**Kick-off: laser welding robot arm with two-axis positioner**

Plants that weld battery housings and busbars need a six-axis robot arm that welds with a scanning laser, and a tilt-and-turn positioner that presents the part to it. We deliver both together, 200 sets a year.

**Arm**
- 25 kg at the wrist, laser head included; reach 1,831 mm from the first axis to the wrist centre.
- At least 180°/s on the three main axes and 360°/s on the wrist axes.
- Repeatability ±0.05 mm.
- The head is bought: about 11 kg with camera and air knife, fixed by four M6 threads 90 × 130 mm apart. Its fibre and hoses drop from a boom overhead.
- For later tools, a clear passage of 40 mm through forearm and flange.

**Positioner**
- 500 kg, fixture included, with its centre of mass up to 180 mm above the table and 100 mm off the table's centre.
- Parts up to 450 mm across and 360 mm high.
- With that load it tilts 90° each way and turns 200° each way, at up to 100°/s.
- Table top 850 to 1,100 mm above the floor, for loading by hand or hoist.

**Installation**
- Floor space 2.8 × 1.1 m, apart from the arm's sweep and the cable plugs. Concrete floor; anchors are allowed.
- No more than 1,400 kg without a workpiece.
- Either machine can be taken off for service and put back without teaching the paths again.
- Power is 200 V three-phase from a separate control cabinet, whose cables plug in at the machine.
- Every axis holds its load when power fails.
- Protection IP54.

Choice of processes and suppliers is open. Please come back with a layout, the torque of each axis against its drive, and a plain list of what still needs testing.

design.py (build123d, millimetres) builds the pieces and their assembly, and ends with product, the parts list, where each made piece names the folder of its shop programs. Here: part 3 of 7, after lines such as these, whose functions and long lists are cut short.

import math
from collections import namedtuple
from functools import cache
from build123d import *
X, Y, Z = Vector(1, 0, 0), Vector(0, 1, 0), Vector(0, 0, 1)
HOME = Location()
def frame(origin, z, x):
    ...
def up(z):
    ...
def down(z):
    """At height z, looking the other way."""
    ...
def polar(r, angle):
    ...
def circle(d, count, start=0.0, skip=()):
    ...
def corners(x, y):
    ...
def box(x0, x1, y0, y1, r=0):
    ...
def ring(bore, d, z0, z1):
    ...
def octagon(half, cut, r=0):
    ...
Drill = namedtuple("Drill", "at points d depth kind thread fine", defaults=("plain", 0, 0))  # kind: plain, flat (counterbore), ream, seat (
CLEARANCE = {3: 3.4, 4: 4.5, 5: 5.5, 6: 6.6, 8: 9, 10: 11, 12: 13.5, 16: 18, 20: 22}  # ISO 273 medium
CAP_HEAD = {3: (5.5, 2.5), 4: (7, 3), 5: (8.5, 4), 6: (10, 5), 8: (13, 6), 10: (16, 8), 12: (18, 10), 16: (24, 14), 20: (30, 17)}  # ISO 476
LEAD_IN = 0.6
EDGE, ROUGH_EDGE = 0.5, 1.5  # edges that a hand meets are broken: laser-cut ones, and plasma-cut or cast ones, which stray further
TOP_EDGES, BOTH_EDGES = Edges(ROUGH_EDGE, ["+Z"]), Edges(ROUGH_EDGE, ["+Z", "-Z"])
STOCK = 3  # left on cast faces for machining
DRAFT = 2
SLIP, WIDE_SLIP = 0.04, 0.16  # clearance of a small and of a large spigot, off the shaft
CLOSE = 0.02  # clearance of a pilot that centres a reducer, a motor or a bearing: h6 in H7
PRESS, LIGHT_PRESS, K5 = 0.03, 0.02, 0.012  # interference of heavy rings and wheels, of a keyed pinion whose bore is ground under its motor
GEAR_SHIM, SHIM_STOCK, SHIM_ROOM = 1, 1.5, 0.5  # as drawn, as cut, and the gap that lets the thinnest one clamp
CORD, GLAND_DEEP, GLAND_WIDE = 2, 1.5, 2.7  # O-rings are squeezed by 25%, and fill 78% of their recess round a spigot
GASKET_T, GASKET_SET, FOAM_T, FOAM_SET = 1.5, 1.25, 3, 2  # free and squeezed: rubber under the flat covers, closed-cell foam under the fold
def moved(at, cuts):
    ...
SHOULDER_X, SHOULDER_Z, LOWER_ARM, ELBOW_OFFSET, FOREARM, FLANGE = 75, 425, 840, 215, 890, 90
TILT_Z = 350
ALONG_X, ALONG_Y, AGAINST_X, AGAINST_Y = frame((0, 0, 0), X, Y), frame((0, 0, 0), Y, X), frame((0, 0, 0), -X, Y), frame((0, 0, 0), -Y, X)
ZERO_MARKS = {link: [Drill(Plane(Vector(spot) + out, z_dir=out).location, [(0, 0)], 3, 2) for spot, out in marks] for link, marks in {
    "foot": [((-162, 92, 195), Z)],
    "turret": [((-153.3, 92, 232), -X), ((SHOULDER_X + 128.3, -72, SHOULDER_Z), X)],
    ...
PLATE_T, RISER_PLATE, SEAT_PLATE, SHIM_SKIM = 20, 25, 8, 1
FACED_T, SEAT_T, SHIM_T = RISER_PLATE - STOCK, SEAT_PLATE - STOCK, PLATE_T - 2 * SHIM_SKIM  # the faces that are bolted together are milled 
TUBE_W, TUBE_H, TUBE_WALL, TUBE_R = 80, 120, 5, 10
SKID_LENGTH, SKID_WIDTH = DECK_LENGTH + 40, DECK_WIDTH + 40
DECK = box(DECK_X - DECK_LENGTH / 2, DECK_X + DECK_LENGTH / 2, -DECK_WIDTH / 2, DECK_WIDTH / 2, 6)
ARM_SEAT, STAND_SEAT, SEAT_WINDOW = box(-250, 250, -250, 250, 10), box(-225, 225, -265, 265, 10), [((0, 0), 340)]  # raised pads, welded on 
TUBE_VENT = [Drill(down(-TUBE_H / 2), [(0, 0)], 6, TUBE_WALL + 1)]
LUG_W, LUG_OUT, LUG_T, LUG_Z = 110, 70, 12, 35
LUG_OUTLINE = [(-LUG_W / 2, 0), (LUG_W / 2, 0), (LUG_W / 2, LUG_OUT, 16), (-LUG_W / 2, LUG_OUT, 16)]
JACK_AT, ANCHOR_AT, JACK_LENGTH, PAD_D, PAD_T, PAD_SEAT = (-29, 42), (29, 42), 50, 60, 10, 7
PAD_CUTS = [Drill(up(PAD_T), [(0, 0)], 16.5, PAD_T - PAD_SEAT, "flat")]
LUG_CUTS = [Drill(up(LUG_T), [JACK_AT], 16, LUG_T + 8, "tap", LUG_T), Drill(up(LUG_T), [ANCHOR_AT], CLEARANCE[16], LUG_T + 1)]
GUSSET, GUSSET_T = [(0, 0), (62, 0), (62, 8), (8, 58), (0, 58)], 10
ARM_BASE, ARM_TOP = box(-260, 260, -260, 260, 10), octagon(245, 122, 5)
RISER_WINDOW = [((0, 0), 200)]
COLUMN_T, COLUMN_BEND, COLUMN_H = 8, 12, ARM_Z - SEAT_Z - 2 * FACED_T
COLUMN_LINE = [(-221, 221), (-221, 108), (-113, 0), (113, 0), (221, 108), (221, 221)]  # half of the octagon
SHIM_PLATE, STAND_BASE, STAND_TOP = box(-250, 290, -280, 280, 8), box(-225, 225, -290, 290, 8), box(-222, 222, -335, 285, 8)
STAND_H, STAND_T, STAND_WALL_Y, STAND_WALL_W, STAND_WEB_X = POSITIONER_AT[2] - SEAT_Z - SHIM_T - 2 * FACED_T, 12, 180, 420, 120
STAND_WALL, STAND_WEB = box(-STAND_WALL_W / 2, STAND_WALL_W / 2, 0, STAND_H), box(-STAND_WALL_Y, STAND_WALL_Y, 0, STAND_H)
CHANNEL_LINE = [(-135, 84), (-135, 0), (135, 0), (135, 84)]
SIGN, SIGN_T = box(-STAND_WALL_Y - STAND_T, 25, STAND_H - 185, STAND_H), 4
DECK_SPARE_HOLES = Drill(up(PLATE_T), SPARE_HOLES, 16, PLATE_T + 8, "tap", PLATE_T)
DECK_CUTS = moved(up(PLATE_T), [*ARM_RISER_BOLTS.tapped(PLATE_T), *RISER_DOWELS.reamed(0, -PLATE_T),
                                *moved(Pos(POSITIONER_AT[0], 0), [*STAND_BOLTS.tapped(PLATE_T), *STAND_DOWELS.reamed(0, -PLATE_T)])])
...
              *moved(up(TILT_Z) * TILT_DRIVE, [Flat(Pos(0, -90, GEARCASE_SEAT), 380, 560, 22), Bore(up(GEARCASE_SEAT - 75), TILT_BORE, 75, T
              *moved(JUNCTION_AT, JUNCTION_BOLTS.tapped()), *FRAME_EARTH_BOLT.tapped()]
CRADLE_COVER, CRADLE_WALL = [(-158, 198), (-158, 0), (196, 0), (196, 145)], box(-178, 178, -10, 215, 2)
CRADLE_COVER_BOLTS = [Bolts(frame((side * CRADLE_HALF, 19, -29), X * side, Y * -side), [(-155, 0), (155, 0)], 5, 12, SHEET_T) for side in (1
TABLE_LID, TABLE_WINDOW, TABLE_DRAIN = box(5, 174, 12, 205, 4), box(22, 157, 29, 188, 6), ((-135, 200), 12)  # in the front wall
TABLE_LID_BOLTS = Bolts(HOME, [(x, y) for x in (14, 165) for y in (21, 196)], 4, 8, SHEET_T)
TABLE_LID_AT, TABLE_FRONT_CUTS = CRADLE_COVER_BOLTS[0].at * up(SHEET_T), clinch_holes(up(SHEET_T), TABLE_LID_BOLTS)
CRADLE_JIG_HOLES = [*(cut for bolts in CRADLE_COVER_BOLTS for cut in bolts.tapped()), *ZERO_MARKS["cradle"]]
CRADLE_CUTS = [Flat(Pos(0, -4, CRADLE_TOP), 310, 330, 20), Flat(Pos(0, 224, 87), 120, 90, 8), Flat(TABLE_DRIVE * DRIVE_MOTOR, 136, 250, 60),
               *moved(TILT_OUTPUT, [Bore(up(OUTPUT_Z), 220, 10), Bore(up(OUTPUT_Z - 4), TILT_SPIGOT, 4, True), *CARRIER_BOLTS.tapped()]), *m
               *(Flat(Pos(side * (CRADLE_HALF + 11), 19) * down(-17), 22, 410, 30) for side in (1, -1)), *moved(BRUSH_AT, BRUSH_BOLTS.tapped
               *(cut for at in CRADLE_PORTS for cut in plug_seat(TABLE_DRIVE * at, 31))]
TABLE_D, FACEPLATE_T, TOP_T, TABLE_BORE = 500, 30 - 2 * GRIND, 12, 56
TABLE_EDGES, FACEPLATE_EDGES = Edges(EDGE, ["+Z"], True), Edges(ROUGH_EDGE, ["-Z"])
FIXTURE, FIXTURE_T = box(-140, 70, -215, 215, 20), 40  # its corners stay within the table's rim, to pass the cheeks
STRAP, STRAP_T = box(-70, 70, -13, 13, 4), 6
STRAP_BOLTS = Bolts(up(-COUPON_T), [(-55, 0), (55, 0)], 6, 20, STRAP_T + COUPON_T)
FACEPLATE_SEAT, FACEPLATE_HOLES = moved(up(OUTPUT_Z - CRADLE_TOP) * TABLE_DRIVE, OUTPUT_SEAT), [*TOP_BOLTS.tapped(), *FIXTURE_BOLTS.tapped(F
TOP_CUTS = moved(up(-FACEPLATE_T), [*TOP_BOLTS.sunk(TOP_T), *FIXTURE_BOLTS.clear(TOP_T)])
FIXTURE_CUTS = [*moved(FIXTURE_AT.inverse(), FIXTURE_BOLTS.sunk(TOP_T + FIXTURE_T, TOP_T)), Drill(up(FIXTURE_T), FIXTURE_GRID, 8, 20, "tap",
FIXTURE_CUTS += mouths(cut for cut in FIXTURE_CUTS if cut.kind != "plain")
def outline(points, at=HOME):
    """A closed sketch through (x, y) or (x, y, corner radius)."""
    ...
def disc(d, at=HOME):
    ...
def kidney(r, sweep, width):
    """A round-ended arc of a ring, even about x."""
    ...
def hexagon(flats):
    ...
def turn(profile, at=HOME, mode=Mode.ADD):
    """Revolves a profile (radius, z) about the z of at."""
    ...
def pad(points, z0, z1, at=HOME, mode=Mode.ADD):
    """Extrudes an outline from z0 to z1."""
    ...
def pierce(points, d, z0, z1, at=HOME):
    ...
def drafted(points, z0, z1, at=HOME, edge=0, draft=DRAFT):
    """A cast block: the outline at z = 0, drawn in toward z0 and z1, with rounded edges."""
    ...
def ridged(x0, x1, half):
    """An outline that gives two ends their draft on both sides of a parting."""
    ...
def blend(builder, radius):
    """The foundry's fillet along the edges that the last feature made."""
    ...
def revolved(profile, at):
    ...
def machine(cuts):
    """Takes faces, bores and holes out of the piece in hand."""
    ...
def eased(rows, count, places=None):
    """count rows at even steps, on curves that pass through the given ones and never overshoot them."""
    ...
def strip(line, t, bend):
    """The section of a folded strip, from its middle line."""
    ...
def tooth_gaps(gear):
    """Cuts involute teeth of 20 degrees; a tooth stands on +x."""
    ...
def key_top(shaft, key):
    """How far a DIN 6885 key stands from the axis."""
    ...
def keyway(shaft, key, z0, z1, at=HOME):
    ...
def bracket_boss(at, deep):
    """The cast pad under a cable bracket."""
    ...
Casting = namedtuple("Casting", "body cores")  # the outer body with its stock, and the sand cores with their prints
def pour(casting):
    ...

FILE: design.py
# ---- Castings of the arm ----
@cache
def foot_casting():
    with BuildPart() as body:
        add(drafted(octagon(FOOT_HALF, 12, 8), 0, FOOT_FLANGE + STOCK, up(-STOCK), 4))
        loft([outline(octagon(half, cut, 30), up(z)) for z, half, cut in FOOT_ROWS])
        blend(body, 10)
        add(drafted(FOOT_TUNNEL, 0, FOOT_TUNNEL_TOP + STOCK, up(-STOCK), 10))
        blend(body, 10)
        add(drafted(FOOT_BOX, 0, FOOT_BOX_TOP + STOCK, up(-STOCK), 8, 1.2))
        blend(body, 8)
    with BuildPart() as core:
        rows = [(-40, 150, 76), (20, 150, 76), (FOOT_TOP - 30, 119, 66)]
        loft([outline(octagon(half, cut, 24), up(z)) for z, half, cut in rows], ruled=True)
        turn(ring(0, 60, 100, FOOT_TOP + 45))
        pad(FOOT_WINDOW, FOOT_BACK - 50, -205, ALONG_X)
        pad(box(-WINDOW_HALF, WINDOW_HALF, 36, 158, 12), -206, -152, ALONG_X)
        pad(box(-66, 66, 28, 116, 12), -170, -100, ALONG_X)
        pad(box(-240, -168, -WINDOW_HALF - 2, WINDOW_HALF + 2, 12), -40, 50)
        add(bracket_boss(FOOT_BRACKET, 90), mode=Mode.SUBTRACT)
        turn([(0, -20), (12, -20), (10, STOCK), (0, STOCK)], FOOT_EARTH_BOLT.at, Mode.SUBTRACT)
    return Casting(body.part, [core.part])


def make_foot():
    with BuildPart() as foot:
        pour(foot_casting())
        machine(FOOT_CUTS + ZERO_MARKS["foot"])
    return foot.part


def turret_section(y, back, front, top, widest, shrink=0):
    """Across J2: an arch above its widest line, and a skirt that runs down into the disc."""
    (left, low), (right, _) = TURRET_SKIRT
    left, right = max(left + shrink, back + 2), min(right - shrink, front - 55)
    middle, half = (back + front) / 2, (front - back) / 2
    arch = [Vector(middle + polar(half, a)[0], y, widest + polar(top - widest, a)[1]) for a in range(0, 181, 15)]
    return Face(Wire([Edge.make_spline(arch, [Z, -Z], parameters=list(range(13))), Edge.make_line(arch[-1], (left, y, low)), Edge.make_line((left, y, low), (right, y, low)),
                      Edge.make_spline([Vector(right, y, low), arch[0]], [Vector(1, 0, 0.7), Z])]))


@cache
def turret_casting():
    widest = TURRET_RING[-1][1]
    with BuildPart() as body:
        loft([turret_section(y, SHOULDER_X - r, SHOULDER_X + r, SHOULDER_Z + r, SHOULDER_Z, 2 * (widest - r)) for y, r in TURRET_RING], ruled=True)
        loft([turret_section(y, SHOULDER_X - widest + y / 4, front, top, mid, y / 4) for y, front, top, mid in TURRET_SHROUD])
        turn(TURRET_DISC)
        motor = J1_MOTOR.position
        add(drafted(box(motor.X - 73, motor.X + 73, J1_Z - 7, motor.Z + 7, 10), 0, motor.Y + 73.5, ALONG_Y, 0, 1.2).mirror(Plane.XY))
        add(drafted(box(-138, -86, 235, TURRET_BRACKET.position.Z + STOCK, 6), -2, 30, AGAINST_Y))
        add(drafted([(-64, 240), (-4, 240), (-4, 290, 4), (-21, 307, 4), (-64, 271, 4)], 0, 106, AGAINST_Y, 0, 1.2))
        add(drafted(box(120, 176, J1_Z - 4, 270, 6), -21, 21, AGAINST_Y, 4))
        add(drafted(box(-180, -125, J1_Z - 4, 253, 6), -2, 50, AGAINST_Y, 4))
        add(drafted(TURRET_PAD, 0, 74, AGAINST_Y, 4))
        pad([(y, z) for z, y in ridged(J1_Z - 5.8, 600, 200)], -200, 250, ALONG_X, Mode.INTERSECT)
    with BuildPart() as channel:
        pad(TURRET_CHANNEL, -230, -CARRIER_Y - J2_REDUCER.motor_z - STOCK, AGAINST_Y)
        pad(box(-139, -85, 280, 330), -2.5, 40, AGAINST_Y, Mode.SUBTRACT)
        for points, y0, y1 in TURRET_POCKETS:
            pad(points, -y1, -y0, AGAINST_Y)
        turn([(0, -50), (98, -50), (98, 30, 4), (37, 30), (37, 95), (15, 125), (0, 125)], J1_DRIVE)
        turn([(0, -90), (93, -90), (93, -7, 4), (46, -7), (46, 40), (0, 40)], J2_SEAT)
    return Casting(body.part, [channel.part])


def make_turret():
    with BuildPart() as turret:
        pour(turret_casting())
        machine(TURRET_CUTS + TURRET_JIG_HOLES)
    return turret.part


def arm_points(row, wall):
    half, outer, inner, back, back_deep, front, front_deep, edge, inner_wall = row
    if wall:
        half, outer, inner, edge = half - wall, outer + wall, inner - inner_wall, 6
    lean = math.tan(math.radians(DRAFT + 1))
    rear = [(half - lean * (inner - ARM_PARTING), inner, edge), (half, ARM_PARTING), (half - lean * (ARM_PARTING - outer - back_deep), outer + back_deep, 28 - wall), (half - back, outer, 28 - wall)]
    fore = [(front - half, outer, 24 - wall), (lean * (ARM_PARTING - outer - front_deep) - half, outer + front_deep, 24 - wall), (-half, ARM_PARTING), (-rear[0][0], inner, edge)]
    return [(*p[:2], 24 - wall) if len(p) > 2 and k > 1 else p for k, p in enumerate(rear)] + fore


def arm_body(wall=0):
    """The bow, lofted through its sections, and a half hub at each end."""
    rows = eased([ARM_ROWS[0], *ARM_ROWS, ARM_ROWS[-1]], 25, [0, 0.1, 1, 2, 3, 4, 5, 5.9, 6])
    for k, row in enumerate(rows):  # the inner face stays flat under each reducer
        for end, reach in ((0, 3), (24, 2)):
            share = min(max((abs(k - end) - reach) / 2, 0), 1)
            row[2], row[7], row[8] = (rows[end][i] + (row[i] - rows[end][i]) * share for i in (2, 7, 8))
    with BuildPart() as body:
        loft([outline(arm_points(row, wall), arm_station(k / 24)) for k, row in enumerate(rows)], clean=False)
        for share, row, side in ((0, ARM_ROWS[0], -1), (1, ARM_ROWS[-1], 1)):
            half = arm_points(row, wall)[:4]
            revolve(outline([(0, half[0][1]), *half, (0, half[3][1])], arm_station(share)), Axis((0, 0, share * LOWER_ARM), Y * side), 180, clean=False)
    return body.part


@cache
def lower_arm_casting():
    with BuildPart() as body:
        add(arm_body(), clean=False)
        add([drafted(box(-34, 34, -11, 9, 8), 0, 55, at * up(-53), 3) for at in ARM_BRACKETS], clean=False)
        add([drafted(box(-14, 14, -13, 13, 7), 0, 54, at * Pos(x, y, -52.5), 3) for at in ARM_BRACKETS for x, y in ARM_BOSSES], clean=False)
        add([drafted(box(-wide, wide, -long, long, 6), 0, tip + 121, at * ALONG_Y * up(-121), 2, 1.2) for at, wide, long, tip in ARM_LUGS], clean=False)
        add(revolved([(0, -57), (18.5, -57), (16.5, 2.5), (0, 2.5)], ARM_DOG.at), clean=False)
    with BuildPart() as core:
        add(arm_body(ARM_WALL), clean=False)
        add([revolved(ring(0, d, 0, 85), at) for at, d in ARM_CORE_PRINTS], clean=False)
        add(revolved(ARM_CORE_MOUTH, ARM_CORE_PRINTS[0][0]), clean=False)
    return Casting(body.part, [core.part])


def make_lower_arm():
    with BuildPart() as arm:
        pour(lower_arm_casting())
        machine(ARM_CUTS + ZERO_MARKS["lower arm"])
    return arm.part


@cache
def elbow_housing_casting():
    with BuildPart() as body:
        turn(DRUM, J4_AXIS * Rot(0, 0, -90))
        add(drafted(ELBOW_NECK, -ELBOW_NECK_Y[1], -ELBOW_NECK_Y[0], AGAINST_Y, 10))
        blend(body, 6)
        add(drafted(ELBOW_HUB, -ELBOW_HUB_Y[1], -ELBOW_HUB_Y[0], AGAINST_Y, 5))
        blend(body, 10)
        loft([outline(box(-36 - grow, 82, -46 - grow, 46 + grow, 8), J4_SEAT * up(z)) for z, grow in ((-75, 4), (STOCK, 0))])
        add(drafted(box(126, 226, 78, 128, 4), -25, 0, AGAINST_Y))  # fills in behind the J4 pad
        add(drafted(box(235, ELBOW_BRACKET.position.X + STOCK + 1, 58, 86, 5), 0, 58, AGAINST_Y))
        add(drafted(box(-27, 27, -13, 13, 12), 0, 12, ELBOW_BOSS * up(-10), 0, 10))
        blend(body, 6)
        add(drafted(box(-21, 21, -19, 19, 7), 0, 10, J3_DOG.at * up(-8), 1, 10))
        add(drafted(box(-14, 14, -15, 12, 5), 0, 25, J3_LEDGE, 2))
        add(drafted(DRUM_RIB, -13, 13, AGAINST_Y, 0, 8))
    with BuildPart() as drum:
        turn(DRUM_ROOM, J4_AXIS)
    with BuildPart() as hub:
        turn([(0, -70), (67, -70), (67, -7, 3), (32, -7), (32, 28), (68, 28, 3), (71, 125), (0, 125)], PIVOT)
    with BuildPart() as pocket:
        add(drafted(ELBOW_POCKET, 0, 100, Pos(0, 40, 0) * AGAINST_Y, 6, 1))
        turn([(0, -44), (14, -44, 5), (17, 0), (0, 0)], J3_DOG.at, Mode.SUBTRACT)
    return Casting(body.part, [drum.part, hub.part, pocket.part])


def make_elbow_housing():
    with BuildPart() as elbow:
        pour(elbow_housing_casting())
        machine(ELBOW_CUTS + ELBOW_JIG_HOLES)
    return elbow.part


@cache
def forearm_skin(wall=0, bulkhead=False):
    """Forearm and cover as one body; with a wall, the room inside them. The bulkhead, which carries the wrist, is the forearm's alone."""
    sections = []
    for k, (x, crown, crown_half, half, facet, cover, cover_half) in enumerate(FORE_ROWS):
        side = [(crown - wall, crown_half - wall / 2, 26 - wall), (0, half - wall), (facet + wall / 2, half - wall + facet / 36, 14 - wall), (cover + wall, cover_half - wall / 2, 14 - wall)]
        shift = (1.8 * wall, wall / 2, 0, 0)[k]
        sections.append(outline([*side, *((p[0], -p[1], *p[2:]) for p in side[::-1])], ALONG_X * up(x + shift)))
    with BuildPart() as skin:
        loft(sections, ruled=True)
        pad([(p[0] - 2.5 * wall, p[1] - wall / 2, *p[2:]) for p in FORE_NOSE], -100, 100, mode=Mode.SUBTRACT)
        if bulkhead:
            pad(box(FORE_END - 26, FORE_END + 20, -100, 60), -100, 100, mode=Mode.SUBTRACT)
        if wall:
            pad([(-38, -65.5, 6), (-38, 65.5, 6), (-106, 65.5), (-128, 44), (-128, -44), (-106, -65.5)], FORE_END - 40, FORE_END + 45, ALONG_X)
            for x, z in COVER_BOLTS.points:
                pad(box(x - 12, x + 12, min(z * 0.85, z * 1.6), max(z * 0.85, z * 1.6), 9), -150, 100, SEAM, Mode.SUBTRACT)
    return skin.part


def beyond_seam(x, z):
    return Solid.extrude(outline(box(x, 480, -130, 130)), Z * 200).moved(SEAM * up(z))


@cache
def forearm_casting():
    with BuildPart() as body:
        add(forearm_skin())
        for side in (1, -1):
            add(forearm_skin().moved(up(side * CHEEK_PROUD)) & Solid.extrude(outline(FORE_CHEEK, up(side * 70)), Z * side * 30))
        add(drafted(FORE_PAD, 0, 8, ALONG_Y * up(53), 1, 10))
        add(beyond_seam(SEAM_START + STOCK, STOCK), mode=Mode.SUBTRACT)
        pad(ridged(FORE_START, FORE_END + 4.5, 150), -100, 100, mode=Mode.INTERSECT)
        turn(FORE_NECK, ALONG_X)
    with BuildPart() as core:
        add(forearm_skin(FORE_WALL, bulkhead=True))
        turn(ring(0, J4_BORE - 2 * STOCK, 195, 310), ALONG_X)
        for at in FORE_CLIPS:
            pad(box(-10, 10, -35, 9, 8), -17, STOCK, at, Mode.SUBTRACT)
    return Casting(body.part, [core.part])


def make_forearm():
    with BuildPart() as forearm:
        pour(forearm_casting())
        machine(FORE_CUTS + ZERO_MARKS["forearm"])
    return forearm.part


@cache
def forearm_cover_casting():
    """z = 0 on the seam."""
    shapes = []
    for wall in (0, FORE_WALL - 1):
        with BuildPart() as shape:
            add(SEAM.inverse() * forearm_skin(wall))
            pad(ridged(SEAM_START - 2, 380 + 4 * wall, 100)[:4], -100, 100, up(-STOCK) * AGAINST_Y, Mode.INTERSECT)
        shapes.append(shape.part)
    return Casting(shapes[0], shapes[1:])

def make_forearm_cover():
    with BuildPart() as cover:
        pour(forearm_cover_casting())
        machine(FORE_COVER_CUTS)
    return cover.part


def wrist_points(inner, outer, half, inner_corner, outer_corner):
    """Half a section of the wrist frame, from its inner ridge to its outer one."""
    return [(inner, 0), (inner - 2.6, half - inner_corner, inner_corner), (inner - 2.6 - inner_corner, half, inner_corner),
            (outer + 1.6 + outer_corner, half, outer_corner * 0.8), (outer + 1.6, half - outer_corner, outer_corner * 0.8), (outer, 0)]


@cache
def wrist_frame_casting():
    sections = []
    for x, *row in eased(WRIST_ROWS, 16, [row[0] for row in WRIST_ROWS]):
        side = wrist_points(*row)
        sections.append(outline([*side, *((p[0], -p[1], p[2]) for p in side[-2:0:-1])], ALONG_X * up(x)))
    with BuildPart() as body:
        loft(sections, clean=False)
        revolve(outline(wrist_points(*WRIST_ROWS[-1][1:]), ALONG_X * up(FOREARM)), Axis((FOREARM, 0, 0), Y), 180, clean=False)
        pad(ridged(WRIST_START - 4.5, 1000, 100), -20, 160, AGAINST_Y, Mode.INTERSECT)
        add(drafted(WRIST_PAD, -22, 22, HOME, 2), clean=False)
    with BuildPart() as core:
        turn([(0, 25), (52, 25), (52, J5_RING_Z + STOCK), (67, J5_RING_Z + STOCK, 3), (67, 170), (0, 170)], J5_AXIS)
        add(drafted(WRIST_ROOM, -46, 46, HOME, 8))
        pad(box(-80, -62, -16, 16, 8), WRIST_START - 40, 730, ALONG_X)
        pad(box(-112, -90, -7, 7, 6), 760, 840, ALONG_X)
    return Casting(body.part, [core.part])


def make_wrist_frame():
    with BuildPart() as wrist:
        pour(wrist_frame_casting())
        machine(WRIST_CUTS + ZERO_MARKS["wrist frame"])
    return wrist.part


@cache
def wrist_cover_casting():
    return Casting(drafted(WRIST_COVER, 0, WRIST_COVER_T + STOCK, up(J5_OUTER - STOCK), 8, 5), [])


def make_wrist_cover():
    with BuildPart() as cover:
        pour(wrist_cover_casting())
        machine(WRIST_COVER_CUTS + WRIST_PORT_HOLES)
    return cover.part


@cache
def wrist_body_casting():
    with BuildPart() as body:
        pad(J6_LEG, 28, 68, AGAINST_Y)
        pad([(-60, -64.5), (J6_BACK, -66.5), (J6_BACK, -29.5), (-60, -31.5)], -70, 70, mode=Mode.INTERSECT)
        housing = [(y - 2.5 * (y == -64), z, r) for y, z, r in J6_HOUSING]
        add(drafted(housing, 0, J6_FACE + STOCK - J6_BACK, ALONG_X * up(J6_BACK), 0, 1.5))
    with BuildPart() as core:
        turn([(0, 26), (44, 26, 4), (45, 130), (0, 130)], ALONG_X)
    return Casting(body.part, [core.part])


def make_wrist_body():
    with BuildPart() as body:
        pour(wrist_body_casting())
        machine(WRIST_BODY_CUTS + BEVEL_PORT_HOLES)
    return body.part


# ---- Castings of the positioner ----
@cache
def positioner_frame_casting():
    with BuildPart() as body:
        add(drafted(box(-FRAME_HALF, FRAME_HALF, IDLE_CHEEK[0] + 10, DRIVE_CHEEK[1] - 10, 10), 0, 260, up(-STOCK), 0, 2.5))
        swing = [(0, IDLE_CHEEK[1] - 2), (FRAME_SWING, IDLE_CHEEK[1] + 6, 130), (FRAME_SWING, DRIVE_CHEEK[0] - 6, 130), (0, DRIVE_CHEEK[0] + 2)]
        turn(swing, up(TILT_Z) * ALONG_Y, Mode.SUBTRACT)
        for (y0, y1, r), out in ((IDLE_CHEEK, -1), (DRIVE_CHEEK, 1)):
            face, inner = (y0, y1) if out < 0 else (y1, y0)
            with BuildPart() as cheek:
                pad([(-r - 9, -STOCK), (r + 9, -STOCK), (r - 3, TILT_Z + r, r - 1), (3 - r, TILT_Z + r, r - 1)], -400, 400, AGAINST_Y)
                pad([(face + out * STOCK, -STOCK), (face + out * STOCK, 520), (inner + out * 3, 520), (inner - out * 8, -STOCK)], -200, 200, ALONG_X, Mode.INTERSECT)
                inside = cheek.faces().sort_by(Axis.Y)[0 if out > 0 else -1]
                fillet([e for e in inside.edges() if e.center().Z > 0], 12)
                outside = cheek.faces().sort_by(Axis.Y)[-1 if out > 0 else 0]
                chamfer([e for e in outside.edges() if e.center().Z > 0], STOCK + ROUGH_EDGE)  # cast on, so that a broken edge is left after facing
        x0, x1, y0, y1 = FRAME_FOOT
        for sx, sy in corners(1, 1):
            add(drafted(box(*sorted((sx * x0, sx * x1)), *sorted((sy * y0, sy * y1)), 24), 0, FRAME_FOOT_H + STOCK, up(-STOCK), 8, 4))
        turn([(0, -20), (24, -20), (20, STOCK), (0, STOCK)], FRAME_EYES[1])
    with BuildPart() as core:
        pad([(-116, -40, 12), (116, -40, 12), (116, 46, 12), (58, TUNNEL_TOP), (-58, TUNNEL_TOP), (-116, 46, 12)], -275, 260, AGAINST_Y)
        pad(box(-96, 96, WINDOW_SILL, 255, 16), -IDLE_CHEEK[1] + 14, 370, AGAINST_Y)
        pad([(-104, WINDOW_SILL, 16), (104, WINDOW_SILL, 16), (104, 152, 16), (-66, 152, 10), (-66, 126, 12), (-104, 126, 16)], -385, -DRIVE_CHEEK[0] - 14, AGAINST_Y)
        for y0, y1 in ((-300, -222), (236, 316)):
            pad(box(-84, 84, y0, y1, 12), 14, 70)
        turn(ring(0, 96, -90, 55), up(TILT_Z) * IDLE)
        turn(ring(0, TILT_BORE - 2 * STOCK, -91, 59), up(TILT_Z) * TILT_OUTPUT)
        add([bracket_boss(at, 28) for at in FRAME_BRACKETS], mode=Mode.SUBTRACT)
    return Casting(body.part, core.solids())


def sole(part):
    """The outline of the face that a part stands on."""
    return part.faces().sort_by(Axis.Z)[0].outer_wire()


def make_positioner_frame(broken=ROUGH_EDGE):
    with BuildPart() as positioner:
        pour(positioner_frame_casting())
        machine(FRAME_CUTS + ZERO_MARKS["positioner"])
        if broken:
            chamfer(sole(positioner).edges(), broken)
    return positioner.part


@cache
def cradle_casting():
    with BuildPart() as body:
        add(drafted(box(-CRADLE_HALF - 4, CRADLE_HALF + 4, -166, 205, 16), CRADLE_TOP - HOUSING_T - STOCK, CRADLE_TOP + STOCK, HOME, 4))
        turn([(0, -15), (140, -15, 5), (141, 0), (140, CRADLE_TOP + STOCK), (0, CRADLE_TOP + STOCK)])
        turn([(0, 190), (92, 194, 4), (92, 260), (0, 260)], ALONG_Y)
        turn([(0, 150), (36, 150), (38, 175, 20), (54, 205, 20), (54, 260), (0, 260)], AGAINST_Y)
        pad(ridged(-254, CRADLE_END + 5, 100), -150, 150, ALONG_X, Mode.INTERSECT)
    with BuildPart() as gears:
        turn([(0, -50), (98, -50), (98, 30, 4), (37, 30), (37, 105), (0, 105)], TABLE_DRIVE)
    with BuildPart() as duct:
        turn(ring(0, 44, 135, 300), AGAINST_Y)
        pad(box(-28, 28, -154, -112, 10), -85, 14)
        pad([(-190, CRADLE_TOP), (-173, CRADLE_TOP - DUCT_ROOF), (-130, CRADLE_TOP - DUCT_ROOF), (-130, CRADLE_TOP)], -30, 30, ALONG_X, Mode.SUBTRACT)
    return Casting(body.part, [gears.part, duct.part])


def make_cradle():
    with BuildPart() as cradle:
        pour(cradle_casting())
        machine(CRADLE_CUTS + CRADLE_JIG_HOLES)
    return cradle.part


@cache
def tilt_gearcase_casting():
    parting = up(GEARCASE_SEAT - STOCK)
    with BuildPart() as body:
        add(drafted(GEARCASE_PLATE, 0, GEARCASE_FACE - GEARCASE_SEAT + STOCK, parting))
        turn([(0, GEARCASE_SEAT - STOCK), (GEARCASE_D / 2 + 1.5, GEARCASE_SEAT - STOCK), (GEARCASE_D / 2, GEARCASE_FACE), (109, GEARCASE_FACE), (108, 44, 4), (0, 44)])
        add(drafted(box(-62, DRIVE_OFFSET + 70, -70, 70, 20), 0, HOUSING_T - GEARCASE_SEAT + 2 * STOCK, parting))
        blend(body, 6)
    with BuildPart() as core:
        turn([(0, -60), (134, -60), (134, -STOCK, 3), (98, -STOCK), (98, 30, 4), (37, 30), (37, 105), (0, 105)])
    return Casting(body.part, [core.part])


def make_tilt_gearcase():
    with BuildPart() as gearcase:
        pour(tilt_gearcase_casting())
        machine(GEARCASE_CUTS)
    return gearcase.part


@cache
def side_cover_casting():
    with BuildPart() as body:
        add(drafted(SIDE_FLANGE, 0, SIDE_FLANGE_T + STOCK, up(-STOCK), 2))
        add(drafted(SIDE_COVER, 0, SIDE_COVER_H, HOME, 9, 4))
        blend(body, 3)
    with BuildPart() as core:
        inner = [(x - math.copysign(SIDE_COVER_WALL, x) * (1 if abs(x) > 50 else 0.5), y - math.copysign(SIDE_COVER_WALL, y) * (1 if abs(y) > 50 else 0.5), r - 4) for x, y, r in SIDE_COVER]
        add(drafted(inner, -30, SIDE_COVER_H - SIDE_COVER_WALL, HOME, 5, 4))
    return Casting(body.part, [core.part])


def make_side_cover():
    with BuildPart() as cover:
        pour(side_cover_casting())
        machine(SIDE_COVER_CUTS)
    return cover.part


# ---- Skid and risers ----
def box_tube(length, mitred):
    """Along x; a mitred tube is longest on its -y side."""
    with BuildPart() as tube:
        with BuildSketch(Plane.YZ):
            RectangleRounded(TUBE_W, TUBE_H, TUBE_R)
            RectangleRounded(TUBE_W - 2 * TUBE_WALL, TUBE_H - 2 * TUBE_WALL, TUBE_R - TUBE_WALL, mode=Mode.SUBTRACT)
        extrude(amount=length / 2, both=True)
        if mitred:
            pad([(-length / 2 - 1, -TUBE_W / 2 - 1), (length / 2 + 1, -TUBE_W / 2 - 1), (length / 2 - TUBE_W - 1, TUBE_W / 2 + 1), (TUBE_W + 1 - length / 2, TUBE_W / 2 + 1)], -TUBE_H, TUBE_H, mode=Mode.INTERSECT)
        machine(TUBE_VENT)
    return tube.part


def plate(points, t, cuts=(), windows=(), broken=None):
    """A cut plate from z = 0 to t; a number in place of points is a diameter."""
    with BuildPart() as cut:
        extrude(outline(points) if isinstance(points, list) else disc(points), t, dir=Z)
        for centre, d in windows:
            pierce([centre], d, 0, t)
        for side in broken.faces if broken else ():
            face = cut.faces().sort_by(Axis.Z)[-1 if side == "+Z" else 0]
            chamfer((face if broken.windows else face.outer_wire()).edges(), broken.size)
        machine(cuts)
    return cut.part


def bent(line, t, bend, length, cuts=()):
    """A bent strip of one section, along y."""
    with BuildPart() as section:
        pad(strip(line, t, bend), -length, 0, AGAINST_Y)
        machine(cuts)
    return section.part


def holes_for(bolts):
    return [(at, CLEARANCE[bolts.m]) for at in bolts.points]


def make_skid_rail():
    return box_tube(SKID_LENGTH, True)


def make_skid_end():
    return box_tube(SKID_WIDTH, True)


def make_cross_member():
    return box_tube(SKID_WIDTH - 2 * TUBE_W, False)


def make_deck():
    return plate(DECK, PLATE_T, DECK_CUTS + [DECK_SPARE_HOLES], broken=TOP_EDGES)


def make_arm_pad():
    return plate(ARM_SEAT, SEAT_T, ARM_SEAT_CUTS, SEAT_WINDOW)


def make_stand_pad():
    return plate(STAND_SEAT, SEAT_T, STAND_SEAT_CUTS, SEAT_WINDOW)


def make_floor_lug():
    return plate(LUG_OUTLINE, LUG_T, LUG_CUTS)


def make_gusset():
    return plate(GUSSET, GUSSET_T)


def make_levelling_pad():
    return plate(PAD_D, PAD_T, PAD_CUTS)


def make_arm_riser_base():
    return plate(ARM_BASE, FACED_T, ARM_BASE_CUTS, RISER_WINDOW, BOTH_EDGES)


def make_arm_riser_top():
    return plate(ARM_TOP, FACED_T, ARM_TOP_CUTS, RISER_WINDOW, BOTH_EDGES)


def make_column_half():
    return bent(COLUMN_LINE, COLUMN_T, COLUMN_BEND, COLUMN_H)


def make_shim_plate():
    return plate(SHIM_PLATE, SHIM_T, SHIM_CUTS, RISER_WINDOW, BOTH_EDGES)


def make_stand_base():
    return plate(STAND_BASE, FACED_T, STAND_CUTS, RISER_WINDOW, BOTH_EDGES)


def make_stand_top():
    return plate(STAND_TOP, FACED_T, STAND_TOP_CUTS, RISER_WINDOW, BOTH_EDGES)


def make_stand_wall():
    return plate(STAND_WALL, STAND_T)


def make_stand_web():
    return plate(STAND_WEB, STAND_T)


def make_stand_channel():
    return bent(CHANNEL_LINE, COLUMN_T, COLUMN_BEND, STAND_H)


def make_sign_plate():
    return plate(SIGN, SIGN_T)


# ---- Gears, shafts and rings ----
def turned(profile, cuts=()):
    with BuildPart() as piece:
        turn(profile)
        machine(cuts)
    return piece.part


def set_screw_at(shaft):
    """The top of a pinion's set screw, a quarter turn from the key."""
    _, length, z = SET_SCREWS[shaft]
    return frame((0, shaft / 2 + length, z), Y, X)


def set_screw_hole(shaft):
    m, length, _ = SET_SCREWS[shaft]
    return [Drill(set_screw_at(shaft) * up(1), [(0, 0)], m, length + 5, "tap", length + 2)]


def keyed_gear(blank, gear, shaft, key, cuts=()):
    with BuildPart() as wheel:
        turn(blank)
        tooth_gaps(gear)
        keyway(shaft, key, 0, 60)
        machine(cuts)
    return wheel.part


@cache
def make_centre_wheel():
    return keyed_gear(CENTRE_WHEEL_BLANK, CENTRE_WHEEL, SLEEVE_D, SLEEVE_KEY)


@cache
def make_drive_pinion():
    return keyed_gear(DRIVE_PINION_BLANK, DRIVE_PINION, BIG_MOTOR.shaft, BIG_MOTOR.key, set_screw_hole(BIG_MOTOR.shaft))


@cache
def make_wrist_pinion():
    return keyed_gear(WRIST_PINION_BLANK, WRIST_PINION, SMALL_MOTOR.shaft, SMALL_MOTOR.key, set_screw_hole(SMALL_MOTOR.shaft))


@cache
def make_wrist_wheel():
    with BuildPart() as wheel:
        turn(WRIST_WHEEL_BLANK)
        tooth_gaps(WRIST_WHEEL)
        pad(hexagon(STAGE_HEX), 0, WRIST_WHEEL.z1, mode=Mode.SUBTRACT)
    return wheel.part


def make_cable_tube():
    return turned(CABLE_TUBE)


def make_tilt_cable_tube():
    return turned(TILT_TUBE)


def make_j1_collar():
    return turned(J1_COLLAR)


def make_j4_liner():
    return turned(J4_LINER)


def make_j4_spindle():
    return turned(J4_SPINDLE, J4_SPINDLE_CUTS)


def make_j4_bearing_cap():
    return turned(J4_CAP, J4_CAP_CUTS + ZERO_MARKS["J4 cap"])


def make_j4_seal_wall():
    return turned(J4_WALL, J4_WALL_CUTS)


def make_j5_hub():
    return turned(J5_HUB, J5_HUB_CUTS)


def make_cross_spacer():
    return turned(ring(*CROSS_SPACER[:2], 0, CROSS_SPACER[2]))


def make_tool_flange():
    return turned(TOOL_FLANGE, TOOL_FLANGE_CUTS + ZERO_MARKS["flange"])


def make_trunnion():
    return turned(TRUNNION, TRUNNION_BOLTS.clear())


def make_jet_post():
    return turned(POST, POST_CUTS)


# ---- Milled and cut pieces ----
def make_j4_pinion_housing():
    with BuildPart() as housing:
        pad(J4_HOUSING, J4_NOSE_Z, STAGE_ROOM)
        machine(J4_HOUSING_CUTS + J4_PORT_HOLES)
    return housing.part


def make_j4_motor_plate():
    return plate(J4_HOUSING, STAGE_PLATE, J4_PLATE_CUTS)


def make_wrist_motor_plate():
    return plate(WRIST_PLATE, STAGE_PLATE, WRIST_PLATE_CUTS)


def make_j6_bearing_cap():
    return plate(J6_CAP, J6_CAP_T, J6_CAP_CUTS)


def make_j5_bearing_keeper():
    return plate(J5_KEEPER[0], J5_KEEPER_T, J5_KEEPER_BOLTS._replace(at=HOME).clear(), [((0, 0), J5_KEEPER[1])])


def make_shaft_keeper():
    return plate(KEEPER[0], KEEPER_T, KEEPER_BOLTS.clear(), [((0, 0), KEEPER[1])])


@cache
def make_pressure_plate():
    with BuildPart() as pressure:
        extrude(kidney(*PRESSURE_PLATE), PRESSURE_T, dir=Z)
        machine(PRESSURE_HOLES)
    return pressure.part


def gear_shim(size, holes=()):
    bore, d = size
    return plate(d, GEAR_SHIM, windows=[((0, 0), bore), *holes])


def make_j4_ring_shim():
    return gear_shim(J4_SHIM, holes_for(J4_RING_BOLTS))


def make_j5_ring_shim():
    return gear_shim(J5_SHIM)


def make_cross_shaft_shim():
    return gear_shim(CROSS_SHIM)


def make_bevel_wheel_shim():
    return gear_shim(BEVEL_SHIM)


def make_lead_bracket():
    with BuildPart() as bracket:
        pad(strip(LEAD_BRACKET, LEAD_BRACKET_T, LEAD_BRACKET_T), -LEAD_BRACKET_W / 2, LEAD_BRACKET_W / 2, AGAINST_Y)
        machine(LEAD_BRACKET_CUTS)
    return bracket.part


def make_trunnion_keeper():
    return plate(IDLE_CAP[0], IDLE_CAP_T, windows=[((0, 0), IDLE_CAP[1]), *holes_for(IDLE_CAP_BOLTS)])

def make_elbow_cover():
    return plate(ELBOW_COVER_D, ELBOW_COVER_T, ELBOW_COVER_CUTS, [((0, 0), ELBOW_COVER_HOLE)])


def make_elbow_gasket():
    return plate(ELBOW_COVER_D, GASKET_T, windows=[((0, 0), ELBOW_OPENING), *holes_for(ELBOW_COVER_BOLTS)])


def make_guide_pipe():
    r, (taper, nose) = PIPE_D / 2, PIPE_NOSE
    return turned([(r - PIPE_WALL, 0), (r, 0), (r, PIPE_LENGTH - nose), (r - taper, PIPE_LENGTH), (r - PIPE_WALL, PIPE_LENGTH)])


def make_outlet_plate():
    return plate(OUTLET_PLATE, OUTLET_T, windows=[((0, 0), OUTLET_HOLE), *holes_for(OUTLET_BOLTS)])


def gasket(outside, opening, t, bolts):
    with BuildPart() as cut:
        pad(outside, 0, t)
        pad(opening, 0, t, mode=Mode.SUBTRACT)
        pierce(bolts.points, CLEARANCE[bolts.m], 0, t)
    return cut.part


def make_panel_gasket():
    return gasket(PANEL_OUTLINE, PANEL_OPENING, GASKET_T, PANEL_BOLTS)


def make_tilt_cover_gasket():
    return gasket(*TILT_GASKET, FOAM_T, TILT_COVER_BOLTS)


def make_junction_gasket():
    return gasket(*JUNCTION_GASKET, FOAM_T, JUNCTION_BOLTS)


def make_j1_stop_block():
    return plate(STOP_BLOCK, STOP_T, STOP_CUTS)


def make_head_adapter():
    return plate(ADAPTER, ADAPTER_T, ADAPTER_SEAT + ADAPTER_CUTS, ADAPTER_WINDOWS, ADAPTER_EDGES)


def make_jet_plate():
    return plate(JET_PLATE, JET_T, JET_PLATE_CUTS, [((0, 0), JET_HOLE)])


def make_nozzle_plate():
    return plate(NOZZLE_PLATE, JET_T, NOZZLE_PLATE_CUTS, [((0, 0), JET_HOLE)])


def make_faceplate():
    return plate(TABLE_D, FACEPLATE_T, FACEPLATE_SEAT + FACEPLATE_HOLES, [((0, 0), TABLE_BORE)], FACEPLATE_EDGES)


def make_table_top():
    return plate(TABLE_D, TOP_T, TOP_CUTS, [((0, 0), TABLE_BORE)], TABLE_EDGES)


def make_fixture_plate():
    return plate(FIXTURE, FIXTURE_T, FIXTURE_CUTS, broken=BOTH_EDGES)


def make_clamp_strap():
    return plate(STRAP, STRAP_T, windows=holes_for(STRAP_BOLTS))


@cache
def make_cable_bracket():
    with BuildPart() as bracket:
        pad(BRACKET, 0, BRACKET_T)
        pierce(bracket_bolts(HOME).points, CLEARANCE[6], 0, BRACKET_T)
        for slot in TIE_SLOTS:
            pad(slot, 0, BRACKET_T, mode=Mode.SUBTRACT)
    return bracket.part


def make_connector_panel():
    with BuildPart() as panel:
        pad(PANEL_OUTLINE, 0, PANEL_T)
        for cutout in socket_cutouts(PANEL_SOCKETS):
            pad(cutout, 0, PANEL_T, mode=Mode.SUBTRACT)
        for at, d in [BATTERY_LEAD, *holes_for(PANEL_BOLTS)]:
            pierce([at], d, 0, PANEL_T)
        machine(PANEL_CUTS)
    return panel.part


def make_battery_board():
    return plate(BOARD_OUTLINE, BOARD_T, windows=[(at, 3.2) for at in BOARD_HOLES])


def make_tilt_motor_cover():
    with BuildPart() as cover:
        add(bent(TILT_COVER, SHEET_T, SHEET_BEND, TILT_COVER_W, TILT_COVER_CUTS))
        pad(HATCH_WINDOW, -SHEET_T, 0, TILT_HATCH, Mode.SUBTRACT)
    return cover.part


def make_hatch_gasket():
    return gasket(HATCH, HATCH_WINDOW, FOAM_T, HATCH_BOLTS)


def make_hatch_lid():
    return plate(HATCH, PANEL_T, windows=holes_for(HATCH_BOLTS))


def make_socket_plate():
    with BuildPart() as lid:
        add(make_hatch_lid())
        for cutout in socket_cutouts(JUNCTION_SOCKETS):
            pad(cutout, 0, PANEL_T, mode=Mode.SUBTRACT)
        machine(JUNCTION_SOCKET_BOLTS.tapped(PANEL_T))
    return lid.part


def make_junction_box():
    with BuildPart() as cover:
        pad(strip(JUNCTION_BOX, SHEET_T, SHEET_BEND), -JUNCTION_W / 2, JUNCTION_W / 2, AGAINST_Y)
        pad(HATCH_WINDOW, -SHEET_T, 0, JUNCTION_HATCH, Mode.SUBTRACT)
        machine(JUNCTION_CUTS)
    return cover.part


def make_table_motor_cover():
    return bent(CRADLE_COVER, SHEET_T, SHEET_BEND, 2 * CRADLE_HALF)


def make_table_cover_wall():
    return plate(CRADLE_WALL, SHEET_T, windows=holes_for(CRADLE_COVER_BOLTS[0]))


def make_table_cover_front():
    with BuildPart() as front:
        add(plate(CRADLE_WALL, SHEET_T, TABLE_FRONT_CUTS, [TABLE_DRAIN, *holes_for(CRADLE_COVER_BOLTS[0])]))
        pad(TABLE_WINDOW, 0, SHEET_T, mode=Mode.SUBTRACT)
    return front.part


def make_table_cover_lid():
    return plate(TABLE_LID, SHEET_T, windows=holes_for(TABLE_LID_BOLTS))


def make_tilt_cover_wall():
    return bent(TILT_WALL, SHEET_T, SHEET_BEND, TILT_WALL_L, TILT_ROOF_CUTS)


def make_tilt_cover_floor():
    return bent(TILT_WALL, SHEET_T, SHEET_BEND, TILT_WALL_L, TILT_FLOOR_CUTS)


def make_junction_floor():
    return bent(JUNCTION_WALL, SHEET_T, SHEET_BEND, JUNCTION_WALL_L)


def make_junction_roof():
    return bent(JUNCTION_WALL, SHEET_T, SHEET_BEND, JUNCTION_WALL_L, JUNCTION_ROOF_CUTS)


# ---- Bought parts ----
@cache
def make_cap_screw(m, length):
    head, key = CAP_HEAD[m]
    with BuildPart() as screw:
        turn([(0, -length), (m / 2 - 0.4, -length), (m / 2, 0.4 - length), (m / 2, 0), (head / 2, 0), (head / 2, 0.9 * m), (head / 2 - 0.09 * m, m), (0, m)])
        pad(hexagon(key), 0.45 * m, m, mode=Mode.SUBTRACT)
    return screw.part


def screws(base, *patterns):
    return [at * make_cap_screw(bolts.m, bolts.length) for bolts in patterns for at in bolts.places(base)]


@cache
def make_hex_bolt(length):
    with BuildPart() as bolt:
        turn(ring(0, 16, -length, 0))
        pad(hexagon(24), 0, 10)
    return bolt.part


def make_nut(m, flats, height):
    return plate(hexagon(flats), height, windows=[((0, 0), m)])


@cache
def make_button_screw(length):  # ISO 7380 M4
    with BuildPart() as screw:
        turn([(0, -length), (1.6, -length), (2, 0.4 - length), (2, 0), (3.8, 0), (3.8, 0.4), (3, 1.5), (1.7, 2.2), (0, 2.2)])
        pad(hexagon(2.5), 0.7, 2.2, mode=Mode.SUBTRACT)
    return screw.part


@cache
def make_set_screw(m, length):
    with BuildPart() as screw:
        turn([(0, -length), (0.4 * m, -length), (m / 2, 0.1 * m - length), (m / 2, 0), (0, 0)])
        pad(hexagon(m / 2), -0.4 * length, 0, mode=Mode.SUBTRACT)
    return screw.part


@cache
def make_o_ring(bore):
    with BuildPart() as o_ring:
        Torus((bore + CORD) / 2, CORD / 2)
    return o_ring.part


def make_bearing_cup():  # ISO 355, 30202
    rim = CROSS_BEARING[1] / 2
    return turned([(CUP_RACE[0], 0), (rim, 0), (rim, CUP_W), (CUP_RACE[1], CUP_W)])


def make_bearing_cone():
    """With its rollers; the large end is toward +z."""
    bore, _, width = CROSS_BEARING
    small, large = (CUP_RACE[0] + (CUP_RACE[1] - CUP_RACE[0]) * z / CUP_W - 0.005 for z in (1, CUP_W))
    return turned([(bore / 2, 1), (small, 1), (large, CUP_W), (11.5, CUP_W), (11.5, width), (bore / 2, width)])


def make_needle_bearing(bore, d, width):
    """A drawn cup is over size until it is pressed in."""
    return make_ring(bore + SLIP, d + 0.04, width)


@cache
def make_dowel(d=4, length=16):
    r, end = (d + K5) / 2 if d < 10 else (d + LIGHT_PRESS) / 2, 0.1 * d
    return turned([(0, 0), (0.4 * d, 0), (r, end), (r, length - end), (0.4 * d, length), (0, length)])


@cache
def make_spring_dowel(d, length):
    """ISO 8752, heavy duty. Free it is 0.5 over its size; it is drawn closed up, as it sits."""
    r, bore, end, slot = (d + K5) / 2, 0.3 * d, 0.2 * d, 0.1 * d
    with BuildPart() as pin:
        turn([(bore, 0), (0.45 * d, 0), (r, end), (r, length - end), (0.45 * d, length), (bore, length)])
        pad(box(0, d, -slot / 2, slot / 2), 0, length, mode=Mode.SUBTRACT)
    return pin.part


def dowels(base, pattern, make=make_dowel):
    return [at * make(pattern.d, pattern.length) for at in pattern.places(base)]


def clinch_nuts(at, bolts):
    """Pressed into the back of a sheet, whose face lies at at."""
    return [at * Pos(x, y) * down(-SHEET_T) * turned(CLINCH_NUT) for x, y in bolts.points]


def make_lock_nut():  # ISO 7040 M12
    with BuildPart() as nut:
        pad(hexagon(18), 0, 10.8)
        turn([(0, 10.8), (8.45, 10.8), (7.2, 14.4), (0, 14.4)])
        pierce([(0, 0)], 12, 0, 14.4)
    return nut.part


def make_eye_bolt():  # DIN 580 M12
    with BuildPart() as eye:
        turn([(0, -20.5), (6, -20.5), (6, 0), (15, 0), (15, 4), (9, 10), (0, 10)])
        with Locations(Plane.XZ * Pos(0, 27.5)):
            Torus(21, 6)
    return eye.part


@cache
def make_ring(bore, d, width):
    return turned(ring(bore, d, 0, width))


def raceway(r, width, groove):
    """Where the rings meet. The groove is drawn on a bearing whose outer ring only its balls locate."""
    return [(r, width / 2 - 2 * groove), (r - groove, width / 2 - groove), (r - groove, width / 2 + groove), (r, width / 2 + 2 * groove)] if groove else []


def make_inner_ring(bore, d, width, groove=0):
    race = bore / 2 + 0.16 * (d - bore)
    return turned([(bore / 2, 0), (race, 0), *raceway(race, width, groove), (race, width), (bore / 2, width)])


def make_outer_ring(bore, d, width, groove=0):
    """With its rolling elements."""
    race, shoulder = bore / 2 + 0.16 * (d - bore) + 0.02, d / 2 - 0.16 * (d - bore)
    return turned([(race, 0.5), (shoulder, 0.5), (shoulder, 0), (d / 2 - 0.7, 0), (d / 2, 0.7), (d / 2, width - 0.7), (d / 2 - 0.7, width),
                   (shoulder, width), (shoulder, width - 0.5), (race, width - 0.5), *raceway(race, width, groove)[::-1]])


def make_lip_seal(bore, d, width):  # the slim ones of the wrist and the cable tubes are moulded to order; case and spring are left out
    """Open toward +z. Its lip is drawn 0.3 into the shaft, and its rubber rim 0.1 into the bore."""
    r, rim = bore / 2 - 0.3, d / 2 + 0.1
    return turned([(r + 1, 0), (rim, 0), (rim, width), (rim - 1.2, width), (rim - 1.2, 1.2), (r + 2, 1.2), (r + 1.2, width - 0.8), (r, width - 0.8), (r, width - 1.6)])


def make_buffer():
    return plate(BUFFER, BUFFER_H)


def make_grommet():
    """Its rim is drawn 1.5 into the collar; the slits to its holes are closed."""
    return plate(GROMMET_D + 3, GROMMET_T, windows=GROMMET_HOLES)


def make_outlet_plug():
    return turned([(0, -10), (10, -10), (10, 0), (16, 0), (16, 12, 2), (0, 12)])


def make_round_socket(m):
    """It screws into a wall from outside, with its leads on it; the insert stands still meanwhile."""
    with BuildPart() as socket:
        turn([(0, -ROUND_SOCKET_IN), (m / 2, -ROUND_SOCKET_IN), (m / 2, 4), (m / 2 - 1.2, 4), (m / 2 - 1.2, ROUND_SOCKET_OUT), (0, ROUND_SOCKET_OUT)])
        pad(hexagon(m + 2), 0, 6)
    return socket.part


def make_cable_clip():
    """For two leads, one above the other."""
    with BuildPart() as clip:
        pad(box(-6, 6, -6, CLIP_REACH, 2), 0, CLIP_BOLT.grip)
        pad(box(CLIP_REACH - 4.5, CLIP_REACH + 4.5, 0, CLIP_HEIGHTS[1] + 4.5, 3), -3, 3, ALONG_X)
        pierce([(CLIP_REACH, height) for height in CLIP_HEIGHTS], LEAD_D, -3, 3, ALONG_X)
        pierce([(0, 0)], CLEARANCE[5], 0, CLIP_BOLT.grip)
    return clip.part


def make_conduit():
    """Its straight length. The wrist's motor plate stands in a gap between its ribs."""
    inner, outer, socket, cuff = CONDUIT_BORE / 2, CONDUIT_D / 2 - 0.2, PIPE_D / 2 + 0.4, (CUFF_D - WIDE_SLIP) / 2
    ribs = [p for x in (*range(CUFF_TO, FORE_END, CONDUIT_PITCH), *range(WRIST_START, CONDUIT_TO, CONDUIT_PITCH))
            for p in ((outer - 3, x), (outer, x + 1), (outer, x + 5), (outer - 3, x + 6))]
    return turned([(inner, CUFF_TO - 6), (socket, CUFF_TO - 11), (socket, CUFF_FROM + 4), (cuff - 1, CUFF_FROM), (cuff, CUFF_FROM + 1), (cuff, CUFF_TO - 2), (outer - 3, CUFF_TO - 2),
                   *ribs, (outer - 3, CONDUIT_TO), (inner, CONDUIT_TO)])


def make_bulkhead_socket(length):
    """With a locking lever at each end."""
    half = length / 2
    with BuildPart() as socket:
        for end in (HOME, Rot(0, 0, 180)):
            pad(box(-OVER_LEVERS / 2, OVER_LEVERS / 2, half - 30, half + 12, 5), 10, 24, end)
        pad(box(-20.5, 20.5, -half - 6, half + 6, 2), 10, 24, mode=Mode.SUBTRACT)
        pad(box(-21.5, 21.5, -half - 5, half + 5, 4), 0, 4)
        pad(box(-21, 21, 5.5 - half, half - 5.5, 5), 4, 29)
        pad(box(-17, 17, 9.5 - half, half - 9.5, 3), 12, 29, mode=Mode.SUBTRACT)
        pad(box(-17, 17, 12.5 - half, half - 12.5, 3), -SOCKET_BACK, 0)
        pierce(corners(16, half), CLEARANCE[4], 0, 4)
    return socket.part


def make_battery_box():
    width, height, deep = BATTERY_SIZE
    with BuildPart() as case:
        pad(box(-width / 2, width / 2, -height / 2, height / 2, 8), 0, deep - 8)
        pad(box(-width / 2 - 1.5, width / 2 + 1.5, -height / 2 - 1.5, height / 2 + 1.5, 9), deep - 8, deep)
        pad(box(-9, 9, -51, 51, 4), 0, BATTERY_BOLTS.grip)
        pierce(BATTERY_BOLTS.points, CLEARANCE[4], 0, BATTERY_BOLTS.grip)
    return case.part


def motor_sockets(motor, mouth):
    """The mouths of the power and the encoder socket, which stand on the motor's +x side and are turned to open along mouth."""
    power, signal = (motor.length - 0.7 * motor.socket - 2, 0), (motor.length + 10, 0)
    if mouth[2]:
        power, signal = (motor.length - 16, -1 - motor.socket / 2), (motor.length - 16, 10)
    return [frame(Vector(motor.size / 2 + 2 + d / 2, y, z) + Vector(mouth) * 14, mouth, X) for (z, y), d in ((power, motor.socket), (signal, 16))]


@cache
def make_stator(motor, mouth):
    half = motor.size / 2
    with BuildPart() as stator:
        pad(octagon(half, 0.06 * motor.size), 0, motor.flange)
        seam = 0.68 * motor.length + 8  # between the stack and the brake's housing
        for inset, z0, z1 in ((0, motor.flange, seam - 1), (0.6, seam - 1, seam), (0, seam, motor.length)):
            pad(octagon(half - inset, 0.36 * motor.size, 3), z0, z1)
        turn(ring(0, motor.spigot - CLOSE, -MOTOR_SPIGOT, 0))
        turn(ring(0, motor.socket, -26, 0), motor_sockets(motor, mouth)[0])
        pad(box(-motor.socket / 2 - 4, 0, -7, 7), -22, -6, motor_sockets(motor, mouth)[0])
        pierce(circle(motor.circle, 4, 45), CLEARANCE[motor.m], 0, motor.flange)
        bore, stack = motor.shaft / 2 + 0.05, 0.68 * motor.length
        turn([(0, -5), (bore, -5), (bore, 14), (0.58 * half, 14), (0.58 * half, stack), (bore, stack), (bore, stack + 8), (0.8 * half, stack + 8), (0.8 * half, motor.length), (0, motor.length)], mode=Mode.SUBTRACT)
    return stator.part


@cache
def make_rotor(motor):
    r, magnets = motor.shaft / 2, 0.29 * motor.size - 0.6
    with BuildPart() as rotor:
        turn([(0, -motor.reach), (r - 0.5, -motor.reach), (r, 0.5 - motor.reach), (r, 15), (magnets, 15), (magnets, 0.68 * motor.length - 1), (r, 0.68 * motor.length - 1), (r, motor.length + 8), (0, motor.length + 8)])
        pad(box(0, key_top(motor.shaft, motor.key), -motor.key / 2, motor.key / 2), 2 - motor.reach, -0.4 * motor.reach)
        if motor in DRAW_BOLTS:
            machine(DRAW_BOLTS[motor].tapped())
    return rotor.part


@cache
def make_brake(motor):
    return turned(ring(motor.shaft + 0.4, 0.8 * motor.size, 0.68 * motor.length + 8, motor.length))


@cache
def make_encoder(motor, mouth):
    half, top = motor.size / 2, motor.length + motor.cap
    with BuildPart() as encoder:
        pad(octagon(half, 0.34 * motor.size, 4), motor.length, motor.length + 0.42 * motor.cap)
        add(drafted(octagon(0.68 * half, 0.18 * motor.size, 5), 0, motor.cap, up(motor.length), 2, 3))
        for at in circle(0.8 * motor.size, 4, 45):
            turn(ring(0, 0.09 * motor.size, motor.length, top - 0.35 * motor.cap), Pos(*at))
        socket = motor_sockets(motor, mouth)[1]
        turn(ring(0, 16, -26, 0), socket)
        pad(box(half, half + 4, *((4, 16) if mouth[2] else (-7, 7))), motor.length - (22 if mouth[2] else -2), motor.length + 9)
        turn(ring(0, motor.shaft + 1, motor.length, motor.length + 9), mode=Mode.SUBTRACT)
    return encoder.part


def make_hollow_case(bolts):
    return turned(HOLLOW_CASE, [*bolts.tapped(25), small_port(CASE_OUTLET, 19)])


def make_tilt_case():
    return turned(TILT_CASE, [*TILT_BOLTS.tapped(25), small_port(TILT_OUTLET, 19)])


def make_tilt_carrier():
    return turned(TILT_CARRIER, moved(up(-TILT_WIDER), CARRIER_BOLTS.sunk(80 + TILT_WIDER)))


@cache
def make_hollow_carrier():
    return turned(HOLLOW_CARRIER, CARRIER_BOLTS.sunk(80))


@cache
def make_hollow_sleeve():
    with BuildPart() as sleeve:
        turn(HOLLOW_SLEEVE)
        pad(box(SLEEVE_D / 2 - 3, key_top(SLEEVE_D, SLEEVE_KEY), -SLEEVE_KEY / 2, SLEEVE_KEY / 2), CENTRE_WHEEL.z0, CENTRE_WHEEL.z1 - 1)
    return sleeve.part


def make_reducer_case(unit):
    bore, body, rim, end, outlet = unit.carrier / 2 + 0.05, (unit.body - CLOSE) / 2, unit.flange / 2, 3 - unit.length, reducer_outlet(unit)
    drilling = Drill(Rot(0, 0, unit.outlet) * down(end), [(bore + 3.5, 0)], 4, outlet.position.Z - end)
    return turned([(0, -unit.length), (body - LEAD_IN, -unit.length), (body, LEAD_IN - unit.length), (body, unit.flange_z0), (rim, unit.flange_z0), (rim, unit.flange_z1), (body, unit.flange_z1), (body, -8), (bore, -8),
                   (bore, -26.1), (bore - 4, -26.1), (bore - 4, 15.1 - unit.length), (bore, 15.1 - unit.length), (bore, end + 3), (bore + 6, end + 3), (bore + 6, end), (0, end)],
                  [*unit.case_bolts.clear(), small_port(outlet, rim - bore - 8), drilling])


def make_reducer_carrier(unit):
    bore, rim, back, waist = (unit.gear + 1) / 2, (unit.carrier - CLOSE) / 2, 6 - unit.length, 15 - unit.length
    return turned([(bore, back), (rim, back), (rim, waist), (rim - 4, waist), (rim - 4, -26), (rim, -26), (rim, 0), (bore, 0)], unit.carrier_bolts.tapped())


def make_input_gear(unit, motor):
    tip, bore, bolt = unit.motor_z - motor.reach, (motor.shaft - LIGHT_PRESS) / 2, DRAW_BOLTS[motor]
    with BuildPart() as gear:
        turn([(0, 4 - unit.length), (unit.gear / 2, 4 - unit.length), (unit.gear / 2, 15), (bore, 15), (bore, tip), (0, tip)])
        keyway(motor.shaft, motor.key, tip, 15)
        machine(moved(up(unit.motor_z), bolt.sunk(tip + unit.length - 4)))
    return gear.part
